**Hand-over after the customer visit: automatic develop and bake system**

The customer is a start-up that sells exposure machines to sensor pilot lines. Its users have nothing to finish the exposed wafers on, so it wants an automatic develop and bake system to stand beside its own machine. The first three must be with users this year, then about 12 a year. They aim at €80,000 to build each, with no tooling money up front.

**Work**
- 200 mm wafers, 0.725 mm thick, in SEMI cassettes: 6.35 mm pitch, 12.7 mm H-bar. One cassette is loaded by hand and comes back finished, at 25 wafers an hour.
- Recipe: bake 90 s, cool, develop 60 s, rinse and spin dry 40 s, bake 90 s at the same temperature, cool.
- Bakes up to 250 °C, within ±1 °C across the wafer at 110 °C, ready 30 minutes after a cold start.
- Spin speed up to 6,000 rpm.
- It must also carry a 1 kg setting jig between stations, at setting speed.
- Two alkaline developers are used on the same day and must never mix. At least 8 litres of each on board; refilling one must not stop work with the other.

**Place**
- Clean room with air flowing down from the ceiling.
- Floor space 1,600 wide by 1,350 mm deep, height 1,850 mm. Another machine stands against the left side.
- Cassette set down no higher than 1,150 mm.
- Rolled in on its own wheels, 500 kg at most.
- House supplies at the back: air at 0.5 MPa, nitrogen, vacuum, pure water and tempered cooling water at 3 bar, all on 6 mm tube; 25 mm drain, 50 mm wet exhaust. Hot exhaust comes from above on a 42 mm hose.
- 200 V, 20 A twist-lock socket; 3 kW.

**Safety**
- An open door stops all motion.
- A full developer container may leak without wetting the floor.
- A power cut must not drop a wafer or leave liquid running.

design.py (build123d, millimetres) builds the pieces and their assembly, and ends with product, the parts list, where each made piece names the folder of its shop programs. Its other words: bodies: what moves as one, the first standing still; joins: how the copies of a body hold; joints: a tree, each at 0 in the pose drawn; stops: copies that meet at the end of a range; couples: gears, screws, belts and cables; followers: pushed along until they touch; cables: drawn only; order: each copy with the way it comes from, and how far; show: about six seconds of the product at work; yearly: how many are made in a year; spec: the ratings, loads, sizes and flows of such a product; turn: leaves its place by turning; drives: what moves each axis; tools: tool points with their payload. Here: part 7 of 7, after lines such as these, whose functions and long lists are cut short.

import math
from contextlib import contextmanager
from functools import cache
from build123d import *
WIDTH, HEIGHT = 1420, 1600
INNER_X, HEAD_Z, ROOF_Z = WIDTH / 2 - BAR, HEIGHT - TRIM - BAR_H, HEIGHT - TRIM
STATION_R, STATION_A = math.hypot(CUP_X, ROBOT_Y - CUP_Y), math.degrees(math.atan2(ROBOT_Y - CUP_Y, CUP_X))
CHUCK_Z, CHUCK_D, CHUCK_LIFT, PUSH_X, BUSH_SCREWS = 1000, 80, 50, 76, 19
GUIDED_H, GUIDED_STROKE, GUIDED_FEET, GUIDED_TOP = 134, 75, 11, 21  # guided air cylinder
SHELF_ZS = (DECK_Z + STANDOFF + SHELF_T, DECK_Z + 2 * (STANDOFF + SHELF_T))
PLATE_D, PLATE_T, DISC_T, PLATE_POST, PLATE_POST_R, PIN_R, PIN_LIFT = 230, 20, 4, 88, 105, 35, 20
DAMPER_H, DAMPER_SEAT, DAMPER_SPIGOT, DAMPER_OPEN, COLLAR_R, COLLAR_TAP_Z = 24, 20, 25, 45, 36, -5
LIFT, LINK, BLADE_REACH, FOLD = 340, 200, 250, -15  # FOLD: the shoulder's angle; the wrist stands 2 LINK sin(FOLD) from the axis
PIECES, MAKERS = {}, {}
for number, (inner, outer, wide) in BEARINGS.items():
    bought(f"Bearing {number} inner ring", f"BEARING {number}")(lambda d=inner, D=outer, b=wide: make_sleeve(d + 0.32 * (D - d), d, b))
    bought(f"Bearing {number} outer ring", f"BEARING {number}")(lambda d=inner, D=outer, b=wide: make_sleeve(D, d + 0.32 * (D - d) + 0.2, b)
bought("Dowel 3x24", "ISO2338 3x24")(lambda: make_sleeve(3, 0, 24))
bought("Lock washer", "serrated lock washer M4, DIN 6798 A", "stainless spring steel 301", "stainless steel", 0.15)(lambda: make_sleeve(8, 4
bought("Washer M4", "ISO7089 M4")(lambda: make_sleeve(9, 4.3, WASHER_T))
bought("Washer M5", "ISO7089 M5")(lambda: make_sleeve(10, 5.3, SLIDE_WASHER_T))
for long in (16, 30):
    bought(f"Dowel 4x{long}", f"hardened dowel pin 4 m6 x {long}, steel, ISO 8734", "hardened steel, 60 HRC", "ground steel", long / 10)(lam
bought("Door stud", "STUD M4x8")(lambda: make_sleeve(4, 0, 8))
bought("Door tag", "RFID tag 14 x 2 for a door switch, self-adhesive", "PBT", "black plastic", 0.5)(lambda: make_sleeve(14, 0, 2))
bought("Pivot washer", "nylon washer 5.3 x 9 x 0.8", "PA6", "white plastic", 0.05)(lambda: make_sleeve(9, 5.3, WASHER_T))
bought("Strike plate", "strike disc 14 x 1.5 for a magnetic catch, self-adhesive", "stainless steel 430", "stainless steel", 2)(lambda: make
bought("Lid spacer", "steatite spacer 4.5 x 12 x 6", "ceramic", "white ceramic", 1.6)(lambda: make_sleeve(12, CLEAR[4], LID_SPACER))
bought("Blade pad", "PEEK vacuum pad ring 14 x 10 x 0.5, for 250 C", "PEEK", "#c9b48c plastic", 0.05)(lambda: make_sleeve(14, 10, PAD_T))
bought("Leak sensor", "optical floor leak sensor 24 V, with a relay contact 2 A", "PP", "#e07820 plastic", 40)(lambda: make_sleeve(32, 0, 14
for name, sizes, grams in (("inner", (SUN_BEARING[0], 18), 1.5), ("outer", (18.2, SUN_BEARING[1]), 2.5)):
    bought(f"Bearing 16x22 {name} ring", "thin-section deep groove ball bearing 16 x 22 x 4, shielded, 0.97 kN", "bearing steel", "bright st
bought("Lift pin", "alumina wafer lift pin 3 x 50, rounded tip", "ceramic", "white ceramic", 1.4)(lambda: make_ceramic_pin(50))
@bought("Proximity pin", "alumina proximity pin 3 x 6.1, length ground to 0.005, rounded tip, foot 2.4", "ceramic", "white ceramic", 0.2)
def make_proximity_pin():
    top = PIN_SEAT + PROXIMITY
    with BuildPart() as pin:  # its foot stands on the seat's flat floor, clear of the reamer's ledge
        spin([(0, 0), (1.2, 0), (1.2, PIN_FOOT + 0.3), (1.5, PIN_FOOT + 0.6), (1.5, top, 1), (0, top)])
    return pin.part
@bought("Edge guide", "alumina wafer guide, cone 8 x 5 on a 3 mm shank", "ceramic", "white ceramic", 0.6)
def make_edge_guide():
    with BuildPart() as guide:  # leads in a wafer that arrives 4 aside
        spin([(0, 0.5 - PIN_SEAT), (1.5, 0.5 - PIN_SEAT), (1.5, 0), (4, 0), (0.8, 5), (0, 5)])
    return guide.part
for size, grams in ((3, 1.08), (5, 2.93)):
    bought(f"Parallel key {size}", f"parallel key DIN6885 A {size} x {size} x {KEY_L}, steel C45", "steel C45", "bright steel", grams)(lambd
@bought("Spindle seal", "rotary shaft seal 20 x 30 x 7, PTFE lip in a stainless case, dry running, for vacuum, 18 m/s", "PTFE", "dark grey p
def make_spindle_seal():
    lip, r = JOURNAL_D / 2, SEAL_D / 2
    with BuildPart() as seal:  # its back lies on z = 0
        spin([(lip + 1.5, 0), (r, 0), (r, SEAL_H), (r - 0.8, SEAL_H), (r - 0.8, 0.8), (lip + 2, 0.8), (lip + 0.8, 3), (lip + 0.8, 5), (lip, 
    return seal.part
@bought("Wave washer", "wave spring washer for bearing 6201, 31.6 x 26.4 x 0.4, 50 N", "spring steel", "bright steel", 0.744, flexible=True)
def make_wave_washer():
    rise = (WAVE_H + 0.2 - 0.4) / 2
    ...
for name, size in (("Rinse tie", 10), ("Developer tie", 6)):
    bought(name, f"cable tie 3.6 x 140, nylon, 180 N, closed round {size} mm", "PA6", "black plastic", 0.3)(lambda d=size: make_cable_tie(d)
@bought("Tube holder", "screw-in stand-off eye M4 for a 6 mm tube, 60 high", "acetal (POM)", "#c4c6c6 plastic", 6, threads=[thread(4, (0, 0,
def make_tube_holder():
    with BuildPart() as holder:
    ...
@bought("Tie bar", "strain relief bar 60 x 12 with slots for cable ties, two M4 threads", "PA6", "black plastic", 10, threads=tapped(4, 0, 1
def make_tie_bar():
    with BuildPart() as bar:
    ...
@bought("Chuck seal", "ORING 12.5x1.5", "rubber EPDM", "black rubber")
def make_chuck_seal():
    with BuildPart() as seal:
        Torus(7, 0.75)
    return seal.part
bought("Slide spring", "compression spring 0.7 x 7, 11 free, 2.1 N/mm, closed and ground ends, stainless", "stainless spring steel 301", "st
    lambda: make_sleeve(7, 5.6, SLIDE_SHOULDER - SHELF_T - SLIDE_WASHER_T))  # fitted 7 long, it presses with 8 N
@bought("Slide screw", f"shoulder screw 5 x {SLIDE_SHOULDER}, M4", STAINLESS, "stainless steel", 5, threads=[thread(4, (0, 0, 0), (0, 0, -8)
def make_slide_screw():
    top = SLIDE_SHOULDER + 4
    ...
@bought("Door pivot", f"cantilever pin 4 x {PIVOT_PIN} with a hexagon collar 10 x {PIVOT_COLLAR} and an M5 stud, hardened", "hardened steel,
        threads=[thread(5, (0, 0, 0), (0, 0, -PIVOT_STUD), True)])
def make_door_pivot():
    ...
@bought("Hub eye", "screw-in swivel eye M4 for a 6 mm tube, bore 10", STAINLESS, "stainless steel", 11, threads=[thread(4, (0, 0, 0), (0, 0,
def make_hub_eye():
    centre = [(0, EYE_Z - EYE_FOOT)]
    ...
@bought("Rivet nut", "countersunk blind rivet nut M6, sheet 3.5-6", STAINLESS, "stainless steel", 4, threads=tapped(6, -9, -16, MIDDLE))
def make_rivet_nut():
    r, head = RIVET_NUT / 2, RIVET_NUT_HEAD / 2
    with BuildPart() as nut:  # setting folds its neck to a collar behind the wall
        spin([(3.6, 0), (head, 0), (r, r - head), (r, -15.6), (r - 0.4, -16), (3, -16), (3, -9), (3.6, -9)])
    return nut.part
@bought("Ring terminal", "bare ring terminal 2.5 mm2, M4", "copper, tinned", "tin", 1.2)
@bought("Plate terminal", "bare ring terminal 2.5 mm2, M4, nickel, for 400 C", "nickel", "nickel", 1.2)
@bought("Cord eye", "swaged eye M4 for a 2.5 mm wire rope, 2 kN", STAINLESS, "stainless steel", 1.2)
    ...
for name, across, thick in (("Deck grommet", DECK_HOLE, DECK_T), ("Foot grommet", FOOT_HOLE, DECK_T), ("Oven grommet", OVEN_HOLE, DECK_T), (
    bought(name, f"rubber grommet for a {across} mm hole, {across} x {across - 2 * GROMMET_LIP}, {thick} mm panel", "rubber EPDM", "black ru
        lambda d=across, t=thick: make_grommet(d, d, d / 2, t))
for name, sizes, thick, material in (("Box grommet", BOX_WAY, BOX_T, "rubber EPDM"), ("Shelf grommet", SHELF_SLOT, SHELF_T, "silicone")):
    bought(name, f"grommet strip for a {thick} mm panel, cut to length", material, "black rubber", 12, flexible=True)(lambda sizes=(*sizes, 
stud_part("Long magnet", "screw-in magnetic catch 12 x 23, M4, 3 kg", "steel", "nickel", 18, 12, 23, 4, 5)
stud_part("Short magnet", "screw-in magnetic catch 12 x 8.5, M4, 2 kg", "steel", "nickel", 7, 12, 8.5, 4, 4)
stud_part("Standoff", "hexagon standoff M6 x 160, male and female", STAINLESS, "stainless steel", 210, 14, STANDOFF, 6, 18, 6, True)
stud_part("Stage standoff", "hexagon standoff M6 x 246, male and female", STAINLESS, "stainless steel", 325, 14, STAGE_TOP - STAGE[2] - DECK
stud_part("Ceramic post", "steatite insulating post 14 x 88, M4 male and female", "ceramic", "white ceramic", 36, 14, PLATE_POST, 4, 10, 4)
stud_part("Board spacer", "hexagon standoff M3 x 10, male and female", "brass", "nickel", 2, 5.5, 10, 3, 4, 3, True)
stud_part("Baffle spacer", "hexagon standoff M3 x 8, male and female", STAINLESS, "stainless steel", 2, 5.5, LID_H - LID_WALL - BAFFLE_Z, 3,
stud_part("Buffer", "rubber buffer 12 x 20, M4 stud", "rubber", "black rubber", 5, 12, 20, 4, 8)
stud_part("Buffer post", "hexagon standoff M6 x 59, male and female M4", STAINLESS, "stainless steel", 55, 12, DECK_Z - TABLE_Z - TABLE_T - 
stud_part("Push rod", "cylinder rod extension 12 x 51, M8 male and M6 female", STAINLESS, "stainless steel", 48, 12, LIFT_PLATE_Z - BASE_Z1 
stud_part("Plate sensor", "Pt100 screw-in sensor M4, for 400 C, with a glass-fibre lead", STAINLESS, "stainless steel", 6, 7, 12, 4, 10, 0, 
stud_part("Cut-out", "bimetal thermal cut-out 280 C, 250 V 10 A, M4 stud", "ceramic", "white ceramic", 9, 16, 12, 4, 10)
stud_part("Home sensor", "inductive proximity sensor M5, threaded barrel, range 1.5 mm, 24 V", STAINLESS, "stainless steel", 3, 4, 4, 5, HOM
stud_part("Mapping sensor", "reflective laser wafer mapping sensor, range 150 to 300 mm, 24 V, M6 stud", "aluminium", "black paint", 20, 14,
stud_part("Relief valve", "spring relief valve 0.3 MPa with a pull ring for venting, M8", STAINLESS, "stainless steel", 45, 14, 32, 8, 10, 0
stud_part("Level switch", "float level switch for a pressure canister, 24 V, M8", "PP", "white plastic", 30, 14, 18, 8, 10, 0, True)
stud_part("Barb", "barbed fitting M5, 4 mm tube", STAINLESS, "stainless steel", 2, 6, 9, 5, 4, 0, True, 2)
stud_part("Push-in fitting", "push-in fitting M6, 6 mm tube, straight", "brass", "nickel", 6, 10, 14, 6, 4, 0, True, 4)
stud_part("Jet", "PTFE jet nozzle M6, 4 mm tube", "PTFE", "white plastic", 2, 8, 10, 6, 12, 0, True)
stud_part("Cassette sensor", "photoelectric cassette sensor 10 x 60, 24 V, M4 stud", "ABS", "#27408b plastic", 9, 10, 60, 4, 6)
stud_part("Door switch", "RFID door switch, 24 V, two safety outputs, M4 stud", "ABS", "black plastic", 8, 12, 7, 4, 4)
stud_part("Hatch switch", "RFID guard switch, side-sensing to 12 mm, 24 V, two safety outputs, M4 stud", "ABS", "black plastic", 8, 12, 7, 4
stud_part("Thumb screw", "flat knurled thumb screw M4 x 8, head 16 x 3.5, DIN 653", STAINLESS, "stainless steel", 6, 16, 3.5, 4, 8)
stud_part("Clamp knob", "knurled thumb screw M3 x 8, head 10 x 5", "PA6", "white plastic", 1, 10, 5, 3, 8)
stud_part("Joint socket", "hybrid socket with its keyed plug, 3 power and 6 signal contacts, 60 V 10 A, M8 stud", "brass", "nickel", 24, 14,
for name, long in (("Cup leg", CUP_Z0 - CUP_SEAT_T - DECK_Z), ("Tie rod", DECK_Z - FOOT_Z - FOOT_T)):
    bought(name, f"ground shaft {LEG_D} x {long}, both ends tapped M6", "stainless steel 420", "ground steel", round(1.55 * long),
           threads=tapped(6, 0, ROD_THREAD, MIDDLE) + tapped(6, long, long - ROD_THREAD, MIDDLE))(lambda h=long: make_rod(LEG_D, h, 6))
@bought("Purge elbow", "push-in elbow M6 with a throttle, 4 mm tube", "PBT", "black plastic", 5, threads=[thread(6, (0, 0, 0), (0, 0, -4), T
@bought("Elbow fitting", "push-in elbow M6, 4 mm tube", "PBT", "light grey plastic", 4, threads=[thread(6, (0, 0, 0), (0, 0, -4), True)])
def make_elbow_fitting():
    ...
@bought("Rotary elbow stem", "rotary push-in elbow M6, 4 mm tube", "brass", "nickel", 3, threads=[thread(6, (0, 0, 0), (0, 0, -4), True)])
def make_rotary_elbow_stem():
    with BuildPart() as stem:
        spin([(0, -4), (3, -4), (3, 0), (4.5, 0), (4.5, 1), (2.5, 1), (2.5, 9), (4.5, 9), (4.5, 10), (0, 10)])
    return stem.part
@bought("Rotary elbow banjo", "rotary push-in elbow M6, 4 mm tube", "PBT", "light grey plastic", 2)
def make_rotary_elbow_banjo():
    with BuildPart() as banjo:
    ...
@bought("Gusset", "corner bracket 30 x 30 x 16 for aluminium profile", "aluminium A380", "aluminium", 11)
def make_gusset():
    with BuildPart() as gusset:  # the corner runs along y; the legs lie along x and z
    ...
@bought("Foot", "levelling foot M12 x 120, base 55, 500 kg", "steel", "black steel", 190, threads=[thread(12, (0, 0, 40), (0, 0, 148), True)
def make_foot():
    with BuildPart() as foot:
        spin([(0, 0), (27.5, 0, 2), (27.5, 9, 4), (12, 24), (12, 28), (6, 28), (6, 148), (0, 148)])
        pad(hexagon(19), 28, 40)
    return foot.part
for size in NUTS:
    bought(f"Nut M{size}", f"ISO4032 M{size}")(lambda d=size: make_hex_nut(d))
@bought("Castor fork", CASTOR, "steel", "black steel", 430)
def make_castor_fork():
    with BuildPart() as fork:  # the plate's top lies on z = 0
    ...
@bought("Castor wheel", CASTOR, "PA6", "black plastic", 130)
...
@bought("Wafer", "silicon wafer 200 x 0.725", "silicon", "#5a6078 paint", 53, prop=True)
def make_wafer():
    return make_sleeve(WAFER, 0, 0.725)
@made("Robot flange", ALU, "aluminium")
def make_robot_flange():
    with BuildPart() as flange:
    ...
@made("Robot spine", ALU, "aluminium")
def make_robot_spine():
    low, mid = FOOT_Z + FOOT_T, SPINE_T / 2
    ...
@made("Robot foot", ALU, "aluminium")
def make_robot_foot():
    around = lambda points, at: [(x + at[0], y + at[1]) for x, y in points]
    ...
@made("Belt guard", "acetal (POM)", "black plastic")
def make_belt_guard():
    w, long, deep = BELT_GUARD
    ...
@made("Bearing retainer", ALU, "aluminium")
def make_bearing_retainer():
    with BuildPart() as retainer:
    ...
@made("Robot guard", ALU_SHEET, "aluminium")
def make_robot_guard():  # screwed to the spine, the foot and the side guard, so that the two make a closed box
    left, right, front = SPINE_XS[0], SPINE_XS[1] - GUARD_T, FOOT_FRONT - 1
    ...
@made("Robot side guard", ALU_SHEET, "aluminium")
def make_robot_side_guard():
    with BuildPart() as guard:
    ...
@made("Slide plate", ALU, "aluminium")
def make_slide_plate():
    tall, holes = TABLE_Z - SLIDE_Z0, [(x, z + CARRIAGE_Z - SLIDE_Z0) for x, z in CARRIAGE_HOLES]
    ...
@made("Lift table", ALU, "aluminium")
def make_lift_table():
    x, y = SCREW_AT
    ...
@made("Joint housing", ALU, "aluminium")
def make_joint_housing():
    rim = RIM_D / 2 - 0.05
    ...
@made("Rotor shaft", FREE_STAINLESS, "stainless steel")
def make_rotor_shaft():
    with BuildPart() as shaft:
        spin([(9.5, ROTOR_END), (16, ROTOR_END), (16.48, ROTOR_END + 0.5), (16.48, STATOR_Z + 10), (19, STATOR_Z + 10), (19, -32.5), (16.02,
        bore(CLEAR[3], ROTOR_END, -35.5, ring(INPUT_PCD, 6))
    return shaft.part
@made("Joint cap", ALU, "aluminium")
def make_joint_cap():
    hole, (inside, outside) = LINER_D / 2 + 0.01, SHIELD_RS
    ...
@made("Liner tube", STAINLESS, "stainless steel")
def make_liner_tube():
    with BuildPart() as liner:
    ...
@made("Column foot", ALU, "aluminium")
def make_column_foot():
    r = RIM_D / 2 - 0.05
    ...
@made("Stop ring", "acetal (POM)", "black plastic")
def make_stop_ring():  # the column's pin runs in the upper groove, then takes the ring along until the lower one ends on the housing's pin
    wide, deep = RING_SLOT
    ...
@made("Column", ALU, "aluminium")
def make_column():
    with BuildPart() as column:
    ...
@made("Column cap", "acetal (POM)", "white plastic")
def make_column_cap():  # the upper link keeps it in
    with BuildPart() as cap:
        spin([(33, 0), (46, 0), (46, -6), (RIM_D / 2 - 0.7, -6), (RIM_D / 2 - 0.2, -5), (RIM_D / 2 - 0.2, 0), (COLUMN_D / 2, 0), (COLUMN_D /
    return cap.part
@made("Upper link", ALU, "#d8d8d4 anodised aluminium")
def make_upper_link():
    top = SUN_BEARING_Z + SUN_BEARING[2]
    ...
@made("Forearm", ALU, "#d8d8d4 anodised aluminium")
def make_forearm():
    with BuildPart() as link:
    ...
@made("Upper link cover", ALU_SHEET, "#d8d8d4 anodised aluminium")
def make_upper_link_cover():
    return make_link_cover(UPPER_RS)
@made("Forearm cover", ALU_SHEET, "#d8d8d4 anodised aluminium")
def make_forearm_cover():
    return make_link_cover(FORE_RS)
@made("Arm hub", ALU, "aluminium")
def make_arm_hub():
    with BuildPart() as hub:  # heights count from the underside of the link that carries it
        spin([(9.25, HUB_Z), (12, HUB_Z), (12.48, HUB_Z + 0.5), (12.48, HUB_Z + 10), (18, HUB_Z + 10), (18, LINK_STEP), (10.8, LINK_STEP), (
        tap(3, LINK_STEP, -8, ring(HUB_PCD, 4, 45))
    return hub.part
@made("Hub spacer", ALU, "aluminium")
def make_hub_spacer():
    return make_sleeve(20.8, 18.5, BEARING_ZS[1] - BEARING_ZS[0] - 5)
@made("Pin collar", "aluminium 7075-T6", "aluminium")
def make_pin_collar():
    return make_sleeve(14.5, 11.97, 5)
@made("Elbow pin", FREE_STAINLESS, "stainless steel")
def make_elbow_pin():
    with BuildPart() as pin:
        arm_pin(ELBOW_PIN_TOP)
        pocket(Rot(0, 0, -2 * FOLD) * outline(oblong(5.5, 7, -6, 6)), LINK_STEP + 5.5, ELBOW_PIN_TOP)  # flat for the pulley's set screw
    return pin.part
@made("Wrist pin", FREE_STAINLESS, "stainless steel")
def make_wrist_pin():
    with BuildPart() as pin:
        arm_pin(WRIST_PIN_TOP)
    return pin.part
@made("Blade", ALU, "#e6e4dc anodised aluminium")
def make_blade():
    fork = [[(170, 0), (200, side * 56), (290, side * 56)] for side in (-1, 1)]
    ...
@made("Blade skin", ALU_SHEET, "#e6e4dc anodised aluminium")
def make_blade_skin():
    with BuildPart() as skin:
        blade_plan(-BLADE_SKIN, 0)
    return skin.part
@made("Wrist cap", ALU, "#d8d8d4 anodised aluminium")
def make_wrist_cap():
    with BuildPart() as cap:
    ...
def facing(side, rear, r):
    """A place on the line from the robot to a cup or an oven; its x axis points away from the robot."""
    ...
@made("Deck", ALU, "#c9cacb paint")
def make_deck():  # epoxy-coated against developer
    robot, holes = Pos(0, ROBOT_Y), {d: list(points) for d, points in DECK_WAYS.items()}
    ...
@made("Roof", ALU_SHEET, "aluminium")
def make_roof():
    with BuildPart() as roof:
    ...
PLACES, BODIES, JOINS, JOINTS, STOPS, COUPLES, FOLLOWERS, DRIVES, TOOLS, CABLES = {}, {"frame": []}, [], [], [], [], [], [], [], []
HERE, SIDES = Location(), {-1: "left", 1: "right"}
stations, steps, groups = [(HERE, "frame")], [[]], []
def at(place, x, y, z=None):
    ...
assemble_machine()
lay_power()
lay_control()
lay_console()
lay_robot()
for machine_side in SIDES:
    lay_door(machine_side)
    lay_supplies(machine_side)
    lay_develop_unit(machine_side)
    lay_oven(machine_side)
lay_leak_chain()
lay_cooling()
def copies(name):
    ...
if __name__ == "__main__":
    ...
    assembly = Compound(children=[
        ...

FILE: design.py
        *copies("Cap screw M3x35"),  # Cap screw M3x35
        *copies("Rotor"),  # Rotor
        *copies("Encoder ring"),  # Encoder ring
        *copies("Cap screw M3x12"),  # Cap screw M3x12
        *copies("Joint cap"),  # Joint cap
        *copies("Joint socket"),  # Joint socket
        *copies("Encoder reader"),  # Encoder reader
        *copies("Cap screw M3x8"),  # Cap screw M3x8
        *copies("Cap screw M4x10"),  # Cap screw M4x10
        *copies("Liner tube"),  # Liner tube
        *copies("Set screw M4x5"),  # Set screw M4x5
        *copies("Stop ring"),  # Stop ring
        *copies("Cap screw M4x25"),  # Cap screw M4x25
        *copies("Ball screw"),  # Ball screw
        *copies("Ball nut"),  # Ball nut
        *copies("Robot foot"),  # Robot foot
        *copies("Bearing 6001 inner ring"),  # Bearing 6001 inner ring
        *copies("Bearing 6001 outer ring"),  # Bearing 6001 outer ring
        *copies("Bearing retainer"),  # Bearing retainer
        *copies("Lift servo case"),  # Lift servo case
        *copies("Lift servo shaft"),  # Lift servo shaft
        *copies("Washer M4"),  # Washer M4
        *copies("Cap screw M4x16"),  # Cap screw M4x16
        *copies("Parallel key 5"),  # Parallel key 5
        *copies("Buffer"),  # Buffer
        *copies("Tie rod"),  # Tie rod
        *copies("Cap screw M6x30"),  # Cap screw M6x30
        *copies("Lock nut"),  # Lock nut
        *copies("Parallel key 3"),  # Parallel key 3
        *copies("Screw pulley"),  # Screw pulley
        *copies("Servo pulley"),  # Servo pulley
        *copies("Lift belt"),  # Lift belt
        *copies("Belt guard"),  # Belt guard
        *copies("Column foot"),  # Column foot
        *copies("Cap screw M3x10"),  # Cap screw M3x10
        *copies("Column"),  # Column
        *copies("Button screw M4x10"),  # Button screw M4x10
        *copies("Robot flange"),  # Robot flange
        *copies("Bearing 6000 inner ring"),  # Bearing 6000 inner ring
        *copies("Bearing 6000 outer ring"),  # Bearing 6000 outer ring
        *copies("Buffer post"),  # Buffer post
        *copies("Cap screw M6x25"),  # Cap screw M6x25
        *copies("Robot guard"),  # Robot guard
        *copies("Tie bar"),  # Tie bar
        *copies("Robot side guard"),  # Robot side guard
        *copies("Guard grommet"),  # Guard grommet
        *copies("Mapping sensor"),  # Mapping sensor
        *copies("Column cap"),  # Column cap
        *copies("Upper link"),  # Upper link
        *copies("Bearing 16x22 inner ring"),  # Bearing 16x22 inner ring
        *copies("Bearing 16x22 outer ring"),  # Bearing 16x22 outer ring
        *copies("Shoulder pulley"),  # Shoulder pulley
        *copies("Set screw M3x6"),  # Set screw M3x6
        *copies("Elbow pin"),  # Elbow pin
        *copies("Barb"),  # Barb
        *copies("Sunk screw M3x10"),  # Sunk screw M3x10
        *copies("Arm hub"),  # Arm hub
        *copies("Elbow pulley"),  # Elbow pulley
        *copies("Set screw M3x3"),  # Set screw M3x3
        *copies("Bearing 6801 inner ring"),  # Bearing 6801 inner ring
        *copies("Bearing 6801 outer ring"),  # Bearing 6801 outer ring
        *copies("Hub spacer"),  # Hub spacer
        *copies("Pin collar"),  # Pin collar
        *copies("Idler post"),  # Idler post
        *copies("Idler roller"),  # Idler roller
        *copies("Upper belt"),  # Upper belt
        *copies("Upper link cover"),  # Upper link cover
        *copies("Forearm"),  # Forearm
        *copies("Elbow sun pulley"),  # Elbow sun pulley
        *copies("Rotary elbow stem"),  # Rotary elbow stem
        *copies("Rotary elbow banjo"),  # Rotary elbow banjo
        *copies("Wrist pin"),  # Wrist pin
        *copies("Wrist pulley"),  # Wrist pulley
        *copies("Forearm belt"),  # Forearm belt
        *copies("Forearm cover"),  # Forearm cover
        *copies("Blade"),  # Blade
        *copies("Blade skin"),  # Blade skin
        *copies("Blade pad"),  # Blade pad
        *copies("Elbow fitting"),  # Elbow fitting
        *copies("Wrist cap"),  # Wrist cap
        *copies("Cap screw M3x30"),  # Cap screw M3x30
        *copies("Wafer"),  # Wafer
        *copies("Chuck cylinder body"),  # Chuck cylinder body
        *copies("Chuck cylinder rod"),  # Chuck cylinder rod
        *copies("Cup leg"),  # Cup leg
        *copies("Push rod"),  # Push rod
        *copies("Spindle housing"),  # Spindle housing
        *copies("Spindle seal"),  # Spindle seal
        *copies("Spindle shaft"),  # Spindle shaft
        *copies("Bearing 6002 inner ring"),  # Bearing 6002 inner ring
        *copies("Bearing 6002 outer ring"),  # Bearing 6002 outer ring
        *copies("Wave washer"),  # Wave washer
        *copies("Spindle cap"),  # Spindle cap
        *copies("Dowel 3x24"),  # Dowel 3x24
        *copies("Chuck seal"),  # Chuck seal
        *copies("Lift plate"),  # Lift plate
        *copies("Motor lantern"),  # Motor lantern
        *copies("Cap screw M5x30"),  # Cap screw M5x30
        *copies("Coupling"),  # Coupling
        *copies("Set screw M4x8"),  # Set screw M4x8
        *copies("Spin servo case"),  # Spin servo case
        *copies("Spin servo shaft"),  # Spin servo shaft
        *copies("Cap screw M5x16"),  # Cap screw M5x16
        *copies("Motor jacket"),  # Motor jacket
        *copies("Ball bush"),  # Ball bush
        *copies("Cup seat"),  # Cup seat
        *copies("Cup"),  # Cup
        *copies("Drain pipe"),  # Drain pipe
        *copies("Exhaust pipe"),  # Exhaust pipe
        *copies("Jet"),  # Jet
        *copies("Chuck"),  # Chuck
        *copies("Inner ring"),  # Inner ring
        *copies("Splash ring"),  # Splash ring
        *copies("Shutter wall"),  # Shutter wall
        *copies("Cap screw M5x10"),  # Cap screw M5x10
        *copies("Guided cylinder body"),  # Guided cylinder body
        *copies("Guided cylinder slide"),  # Guided cylinder slide
        *copies("Shutter"),  # Shutter
        *copies("Standoff"),  # Standoff
        *copies("Shelf"),  # Shelf
        *copies("Shelf grommet"),  # Shelf grommet
        *copies("Pin cylinder body"),  # Pin cylinder body
        *copies("Pin cylinder rod"),  # Pin cylinder rod
        *copies("Cap screw M4x14"),  # Cap screw M4x14
        *copies("Pin platform"),  # Pin platform
        *copies("Lift pin"),  # Lift pin
        *copies("Sunk screw M4x12"),  # Sunk screw M4x12
        *copies("Chill plate"),  # Chill plate
        *copies("Chill cover"),  # Chill cover
        *copies("Edge guide"),  # Edge guide
        *copies("Proximity pin"),  # Proximity pin
        *copies("Ceramic post"),  # Ceramic post
        *copies("Plate sensor"),  # Plate sensor
        *copies("Push-in fitting"),  # Push-in fitting
        *copies("Washer M5"),  # Washer M5
        *copies("Slide spring"),  # Slide spring
        *copies("Slide screw"),  # Slide screw
        *copies("Process plate"),  # Process plate
        *copies("Heater"),  # Heater
        *copies("Closing disc"),  # Closing disc
        *copies("Plate terminal"),  # Plate terminal
        *copies("Cut-out"),  # Cut-out
        *copies("Lid bracket"),  # Lid bracket
        *copies("Cap screw M4x12"),  # Cap screw M4x12
        *copies("Oven wall"),  # Oven wall
        *copies("Oven back"),  # Oven back
        *copies("Oven lid"),  # Oven lid
        *copies("Baffle spacer"),  # Baffle spacer
        *copies("Baffle"),  # Baffle
        *copies("Lid pipe"),  # Lid pipe
        *copies("Pipe flange"),  # Pipe flange
        *copies("Lid spacer"),  # Lid spacer
        *copies("Lid arm"),  # Lid arm
        *copies("Cap screw M4x20"),  # Cap screw M4x20
        *copies("Oven front"),  # Oven front
        *copies("Bath pipe"),  # Bath pipe
        *copies("Nozzle bath"),  # Nozzle bath
        *copies("Pedestal foot"),  # Pedestal foot
        *copies("Swing block"),  # Swing block
        *copies("Home sensor"),  # Home sensor
        *copies("Nut M5"),  # Nut M5
        *copies("Stepper case"),  # Stepper case
        *copies("Stepper shaft"),  # Stepper shaft
        *copies("Cap screw M4x30"),  # Cap screw M4x30
        *copies("Nozzle post"),  # Nozzle post
        *copies("Swing spacer"),  # Swing spacer
        *copies("Post pulley"),  # Post pulley
        *copies("Swing vane"),  # Swing vane
        *copies("Set screw M3x20"),  # Set screw M3x20
        *copies("Stepper pulley"),  # Stepper pulley
        *copies("Swing belt"),  # Swing belt
        *copies("Rinse pedestal"),  # Rinse pedestal
        *copies("Pedestal cover"),  # Pedestal cover
        *copies("Button screw M3x4"),  # Button screw M3x4
        *copies("Rinse pedestal lid"),  # Rinse pedestal lid
        *copies("Rinse gland"),  # Rinse gland
        *copies("Tube holder"),  # Tube holder
        *copies("Rinse hub"),  # Rinse hub
        *copies("Rinse arm"),  # Rinse arm
        *copies("Nozzle block"),  # Nozzle block
        *copies("Nozzle"),  # Nozzle
        *copies("Developer pedestal"),  # Developer pedestal
        *copies("Developer pedestal lid"),  # Developer pedestal lid
        *copies("Developer gland"),  # Developer gland
        *copies("Purge elbow"),  # Purge elbow
        *copies("Developer hub"),  # Developer hub
        *copies("Developer arm"),  # Developer arm
        *copies("Hub eye"),  # Hub eye
        *copies("Tube clamp"),  # Tube clamp
        *copies("Clamp knob"),  # Clamp knob
        *copies("Developer block"),  # Developer block
        *copies("Nozzle sleeve"),  # Nozzle sleeve
        *copies("Stage standoff"),  # Stage standoff
        *copies("Stage plate"),  # Stage plate
        *copies("Cassette guide"),  # Cassette guide
        *copies("H-bar guide"),  # H-bar guide
        *copies("Button screw M4x16"),  # Button screw M4x16
        *copies("Stage skirt"),  # Stage skirt
        *copies("Stage strip"),  # Stage strip
        *copies("Set screw M6x20"),  # Set screw M6x20
        *copies("Sensor stand"),  # Sensor stand
        *copies("Cassette sensor"),  # Cassette sensor
        *copies("Nest plate"),  # Nest plate
        *copies("Nest pin"),  # Nest pin
        *copies("Partition post"),  # Partition post
        *copies("Partition"),  # Partition
        *copies("Bay wall"),  # Bay wall
        *copies("Gusset"),  # Gusset
        *copies("Long rail"),  # Long rail
        *copies("Rear wall"),  # Rear wall
        *copies("Centre post"),  # Centre post
        *copies("Rear right post"),  # Rear right post
        *copies("Rear left post"),  # Rear left post
        *copies("Side rail"),  # Side rail
        *copies("Side frame"),  # Side frame
        *copies("Side pane"),  # Side pane
        *copies("Sill strip"),  # Sill strip
        *copies("Sill"),  # Sill
        *copies("Pivot washer"),  # Pivot washer
        *copies("Mullion"),  # Mullion
        *copies("Window rail"),  # Window rail
        *copies("Window pane"),  # Window pane
        *copies("Window stile"),  # Window stile
        *copies("Cap screw M5x25"),  # Cap screw M5x25
        *copies("Sash cap"),  # Sash cap
        *copies("Sunk screw M5x30"),  # Sunk screw M5x30
        *copies("Operator panel"),  # Operator panel
        *copies("Touch panel"),  # Touch panel
        *copies("Touch screen"),  # Touch screen
        *copies("Buzzer key"),  # Buzzer key
        *copies("Buzzer key lens"),  # Buzzer key lens
        *copies("Key"),  # Key
        *copies("Key lens"),  # Key lens
        *copies("On key"),  # On key
        *copies("On key lens"),  # On key lens
        *copies("Off key"),  # Off key
        *copies("Off key lens"),  # Off key lens
        *copies("Key nut"),  # Key nut
        *copies("Stop guard"),  # Stop guard
        *copies("Stop button"),  # Stop button
        *copies("Stop nut"),  # Stop nut
        *copies("Panel ring"),  # Panel ring
        *copies("Panel hood"),  # Panel hood
        *copies("Left door rail"),  # Left door rail
        *copies("Left door pane"),  # Left door pane
        *copies("Hinge stile"),  # Hinge stile
        *copies("Left meeting stile"),  # Left meeting stile
        *copies("Handle"),  # Handle
        *copies("Strike plate"),  # Strike plate
        *copies("Door tag"),  # Door tag
        *copies("Right door rail"),  # Right door rail
        *copies("Right door pane"),  # Right door pane
        *copies("Right meeting stile"),  # Right meeting stile
        *copies("Head rail"),  # Head rail
        *copies("Dowel 4x30"),  # Dowel 4x30
        *copies("Door pivot"),  # Door pivot
        *copies("Door stop"),  # Door stop
        *copies("Short magnet"),  # Short magnet
        *copies("Door switch"),  # Door switch
        *copies("Sill cap"),  # Sill cap
        *copies("Front left post"),  # Front left post
        *copies("Front right post"),  # Front right post
        *copies("Roof rib"),  # Roof rib
        *copies("Exhaust duct"),  # Exhaust duct
        *copies("Roof"),  # Roof
        *copies("Duct collar"),  # Duct collar
        *copies("Partition clip"),  # Partition clip
        *copies("Long trim"),  # Long trim
        *copies("Corner cap"),  # Corner cap
        *copies("Side trim"),  # Side trim
        *copies("Rear hatch"),  # Rear hatch
        *copies("Oven damper body"),  # Oven damper body
        *copies("Oven damper blade"),  # Oven damper blade
        *copies("Hatch switch"),  # Hatch switch
        *copies("Side hatch"),  # Side hatch
        *copies("Thumb screw"),  # Thumb screw
        *copies("Tray floor"),  # Tray floor
        *copies("Tray side"),  # Tray side
        *copies("Tray long side"),  # Tray long side
        *copies("Tray end"),  # Tray end
        *copies("Tray step"),  # Tray step
        *copies("Tray tail side"),  # Tray tail side
        *copies("Tray tail end"),  # Tray tail end
        *copies("Tray cleat"),  # Tray cleat
        *copies("Trap bottom"),  # Trap bottom
        *copies("Trap tube"),  # Trap tube
        *copies("Dip elbow"),  # Dip elbow
        *copies("Drain cock"),  # Drain cock
        *copies("Trap lid"),  # Trap lid
        *copies("Trap inlet"),  # Trap inlet
        *copies("Canister"),  # Canister
        *copies("Vent valve body"),  # Vent valve body
        *copies("Vent valve lever"),  # Vent valve lever
        *copies("Relief valve"),  # Relief valve
        *copies("Level switch"),  # Level switch
        *copies("Leak sensor"),  # Leak sensor
        *copies("Side panel"),  # Side panel
        *copies("Rear panel"),  # Rear panel
        *copies("Fan"),  # Fan
        *copies("Left utility panel"),  # Left utility panel
        *copies("Utility union"),  # Utility union
        *copies("Utility union nut"),  # Utility union nut
        *copies("Drain port"),  # Drain port
        *copies("Drain port nut"),  # Drain port nut
        *copies("Exhaust port"),  # Exhaust port
        *copies("Exhaust port nut"),  # Exhaust port nut
        *copies("Cup damper body"),  # Cup damper body
        *copies("Cup damper blade"),  # Cup damper blade
        *copies("Mains inlet"),  # Mains inlet
        *copies("Nut M4"),  # Nut M4
        *copies("Pivot block"),  # Pivot block
        *copies("Long magnet"),  # Long magnet
        *copies("Cord eye"),  # Cord eye
        *copies("Left lower door"),  # Left lower door
        *copies("Left meter pane"),  # Left meter pane
        *copies("Controller pane"),  # Controller pane
        *copies("Door pull"),  # Door pull
        *copies("Door stud"),  # Door stud
        *copies("Pivot screw"),  # Pivot screw
        *copies("Right utility panel"),  # Right utility panel
        *copies("Right lower door"),  # Right lower door
        *copies("Right meter pane"),  # Right meter pane
        *copies("Rinse tie"),  # Rinse tie
        *copies("Developer tie"),  # Developer tie
    ])

CUP_TURN, OVEN_TURN = round(90 - STATION_A, 1), round(90 + STATION_A, 1)
STATION_REACH = round(math.degrees(math.asin((STATION_R - BLADE_REACH) / (2 * LINK))) - FOLD, 1)
CHILL_PORTS = [[[*at(facing(side, True, STATION_R), *port, SHELF_ZS[0] + PLATE_POST - 12)] for port in GROOVE_PORTS] for side in SIDES]
product = {
    "name": "Automatic develop and bake system",
    "yearly": 12,
    "pieces": {name: PIECES[name] for name in PLACES},
    "bodies": BODIES,
    "joins": JOINS,
    "joints": JOINTS,
    "stops": STOPS,
    "couples": COUPLES,
    "followers": FOLLOWERS,
    "drives": DRIVES,
    "tools": TOOLS,
    # Rails: 200 V AC comes from the inlet to the 20 A earth-leakage breaker, and always feeds the logic supply, 24 V 14.6 A, whose fuse block
    #   feeds controllers, touch panel, main safety relay, the joint drivers' logic, brake, sensors and fan. The main contactor feeds the heaters'
    #   fused strip (8 A) and the motion contactor. That one feeds the drives' fused strip: two spindle amplifiers, the lift amplifier and the
    #   motor supply, 48 V 12.5 A, for the two joint drivers and the four stepper drivers. The leads from the inlet to the fused strips
    #   and the logic supply, from that to its fuse block, and from the motor supply to its six drivers, are 2.5 mm2.
    # Main safety relay: the stop button and the off key break both its channels, the on key latches it. It holds the main contactor, the motion
    #   relay and, through the contacts of both trays' leak sensors in series, the second fuse block, which feeds the four water valves and the two canister
    #   valves. So a stop, or a leak on either side, shuts the rinse water, both ends of the cooling loop, and vents both canisters.
    # Motion safety relay: both door switches and both hatch switches on both its channels. It holds the motion contactor, safe torque off of the five
    #   servo drivers, the valve boards' 24 V and the two dump valves. So an open door or side hatch stops every axis, and the plates stay hot.
    #   Each relay watches its contactor's mirror contact, and tells the programmable controller its state.
    # Earth: from the inlet to the earth bar, and from there to the frame, each hot plate, the supplies and the amplifiers, whose cables earth
    #   their motors. A strap joins each lower door to the frame; deck, box and panels are screwed to it, metal on metal.
    #   Each lead has a way of its own on the bar.
    # Spin servos (8.4 A peak) and their encoders: spindle amplifiers, one 8 mm hybrid cable each, in a loop under the cup.
    # Lift servo (4.5 A peak), its 24 V brake and encoder: lift amplifier, 8 mm hybrid cable through the guard.
    # Turn and reach motors (48 V, 9 A peak) and their encoders: joint drivers, 6 mm hybrid cables; the 3.6 V battery keeps the encoders' count of turns.
    #   Each plugs into the socket on its joint's cap; inside, the leads to winding and reader lie behind the cap's shield, away from the encoder ring.
    #   The cables hang from the tie bar in a loop that rises 170 with the full lift. The reach cable, the mapping sensor's 3 mm lead and the blade's
    #   vacuum tube go on through the liner tubes.
    # Nozzle steppers (1.7 A): stepper drivers, a 5 mm cable each through the pedestal foot; their home sensors: controller, 3 mm.
    # Air: union, regulator at 0.5 MPa, dump valve, manifold. Each cylinder has a closed-centre valve, two tubes, and a lead from its end switches to
    #   the controller; without current it stays where it is. Three more stations of each manifold work the dispense valves. The 37 coils hang on the
    #   five valve boards; without current the liquids are shut off and the vacuum stays on.
    # Heaters (800 W, 4 A): heater relays, in series with the cut-outs. Pt100 sensors: the four controllers, which report to the programmable
    #   controller by RS-485; the upper two pulse the relays, the lower two watch the chill plates, whose water comes tempered from outside.
    #   Every lead inside an oven's casing is glass-fibre.
    # The other keys: the touch panel's inputs. Touch panel, cassette and mapping sensors, the three vacuum switches, level switches and leak sensors:
    #   programmable controller, whose bus goes through every driver. No spindle or arm starts with a wafer until its vacuum switch has closed.
    # Developer: nitrogen at 0.2 MPa at most (relief at 0.3, canister 0.5) pushes it through filter, meter and valve to its nozzle. Rinse and back rinse:
    #   union, water valve, meter, valve. Cups and baths drain into the traps. Where two lines leave one port there is a tee
    #   For a refill, a quarter turn of the hand valve on a canister shuts its nitrogen off and vents it; the other lane runs on.
    # Exhaust: each cup has a 50 mm hose of its own to the rear panel, and each oven a duct to the roof, into which its lid's pipe leads. Each of the
    #   four branches ends in a lockable damper, and has a tap ahead of it with a tube to a pressure switch. Without draught the programmable controller
    #   stops that lane's dispense and spin, and the oven's switch itself breaks the line to its heater's relay.
    "cables": CABLES,
    "order": steps[0],
    "show": [
        {"move": {"turn": CUP_TURN, "lift": 20, "right shutter": -GUIDED_STROKE, "right chuck lift": CHUCK_LIFT, "left rinse swing": -38, "left spin": 180}, "seconds": 1},
        {"move": {"reach": STATION_REACH, "left developer swing": -53, "left spin": 540}, "seconds": 0.8},
        {"move": {"reach": 0, "left developer lift": -GUIDED_STROKE, "left spin": 1080}, "seconds": 0.8},
        {"move": {"turn": OVEN_TURN, "lift": 213, "right bake lid": GUIDED_STROKE, "right shutter": 0, "right chuck lift": 0, "left spin": 1800}, "seconds": 1.1},
        {"move": {"reach": STATION_REACH, "right bake pins": PIN_LIFT, "left developer lift": 0, "left spin": 2520}, "seconds": 0.8},
        {"move": {"reach": 0, "left developer swing": 0, "left spin": 3060}, "seconds": 0.8},
        {"move": {"turn": 0, "lift": 0, "right bake pins": 0, "left rinse swing": 0, "left spin": 3600}, "seconds": 1},
        {"move": {"right bake lid": 0, "left door": 100, "right door": 100}, "seconds": 0.7}],
    "spec": {"size": [WIDTH, None, ROOF_Z + COLLAR_TOP + DAMPER_H + DAMPER_SPIGOT], "grams": 390000, "volts": 200, "watts": 3000, "hot": {"Heater-1": 260, "Heater-2": 260},
             "flows": [{"of": "water", "bar": 3, "in": ends[0], "out": ends[1], "bore": 3.5} for ends in CHILL_PORTS]},
}
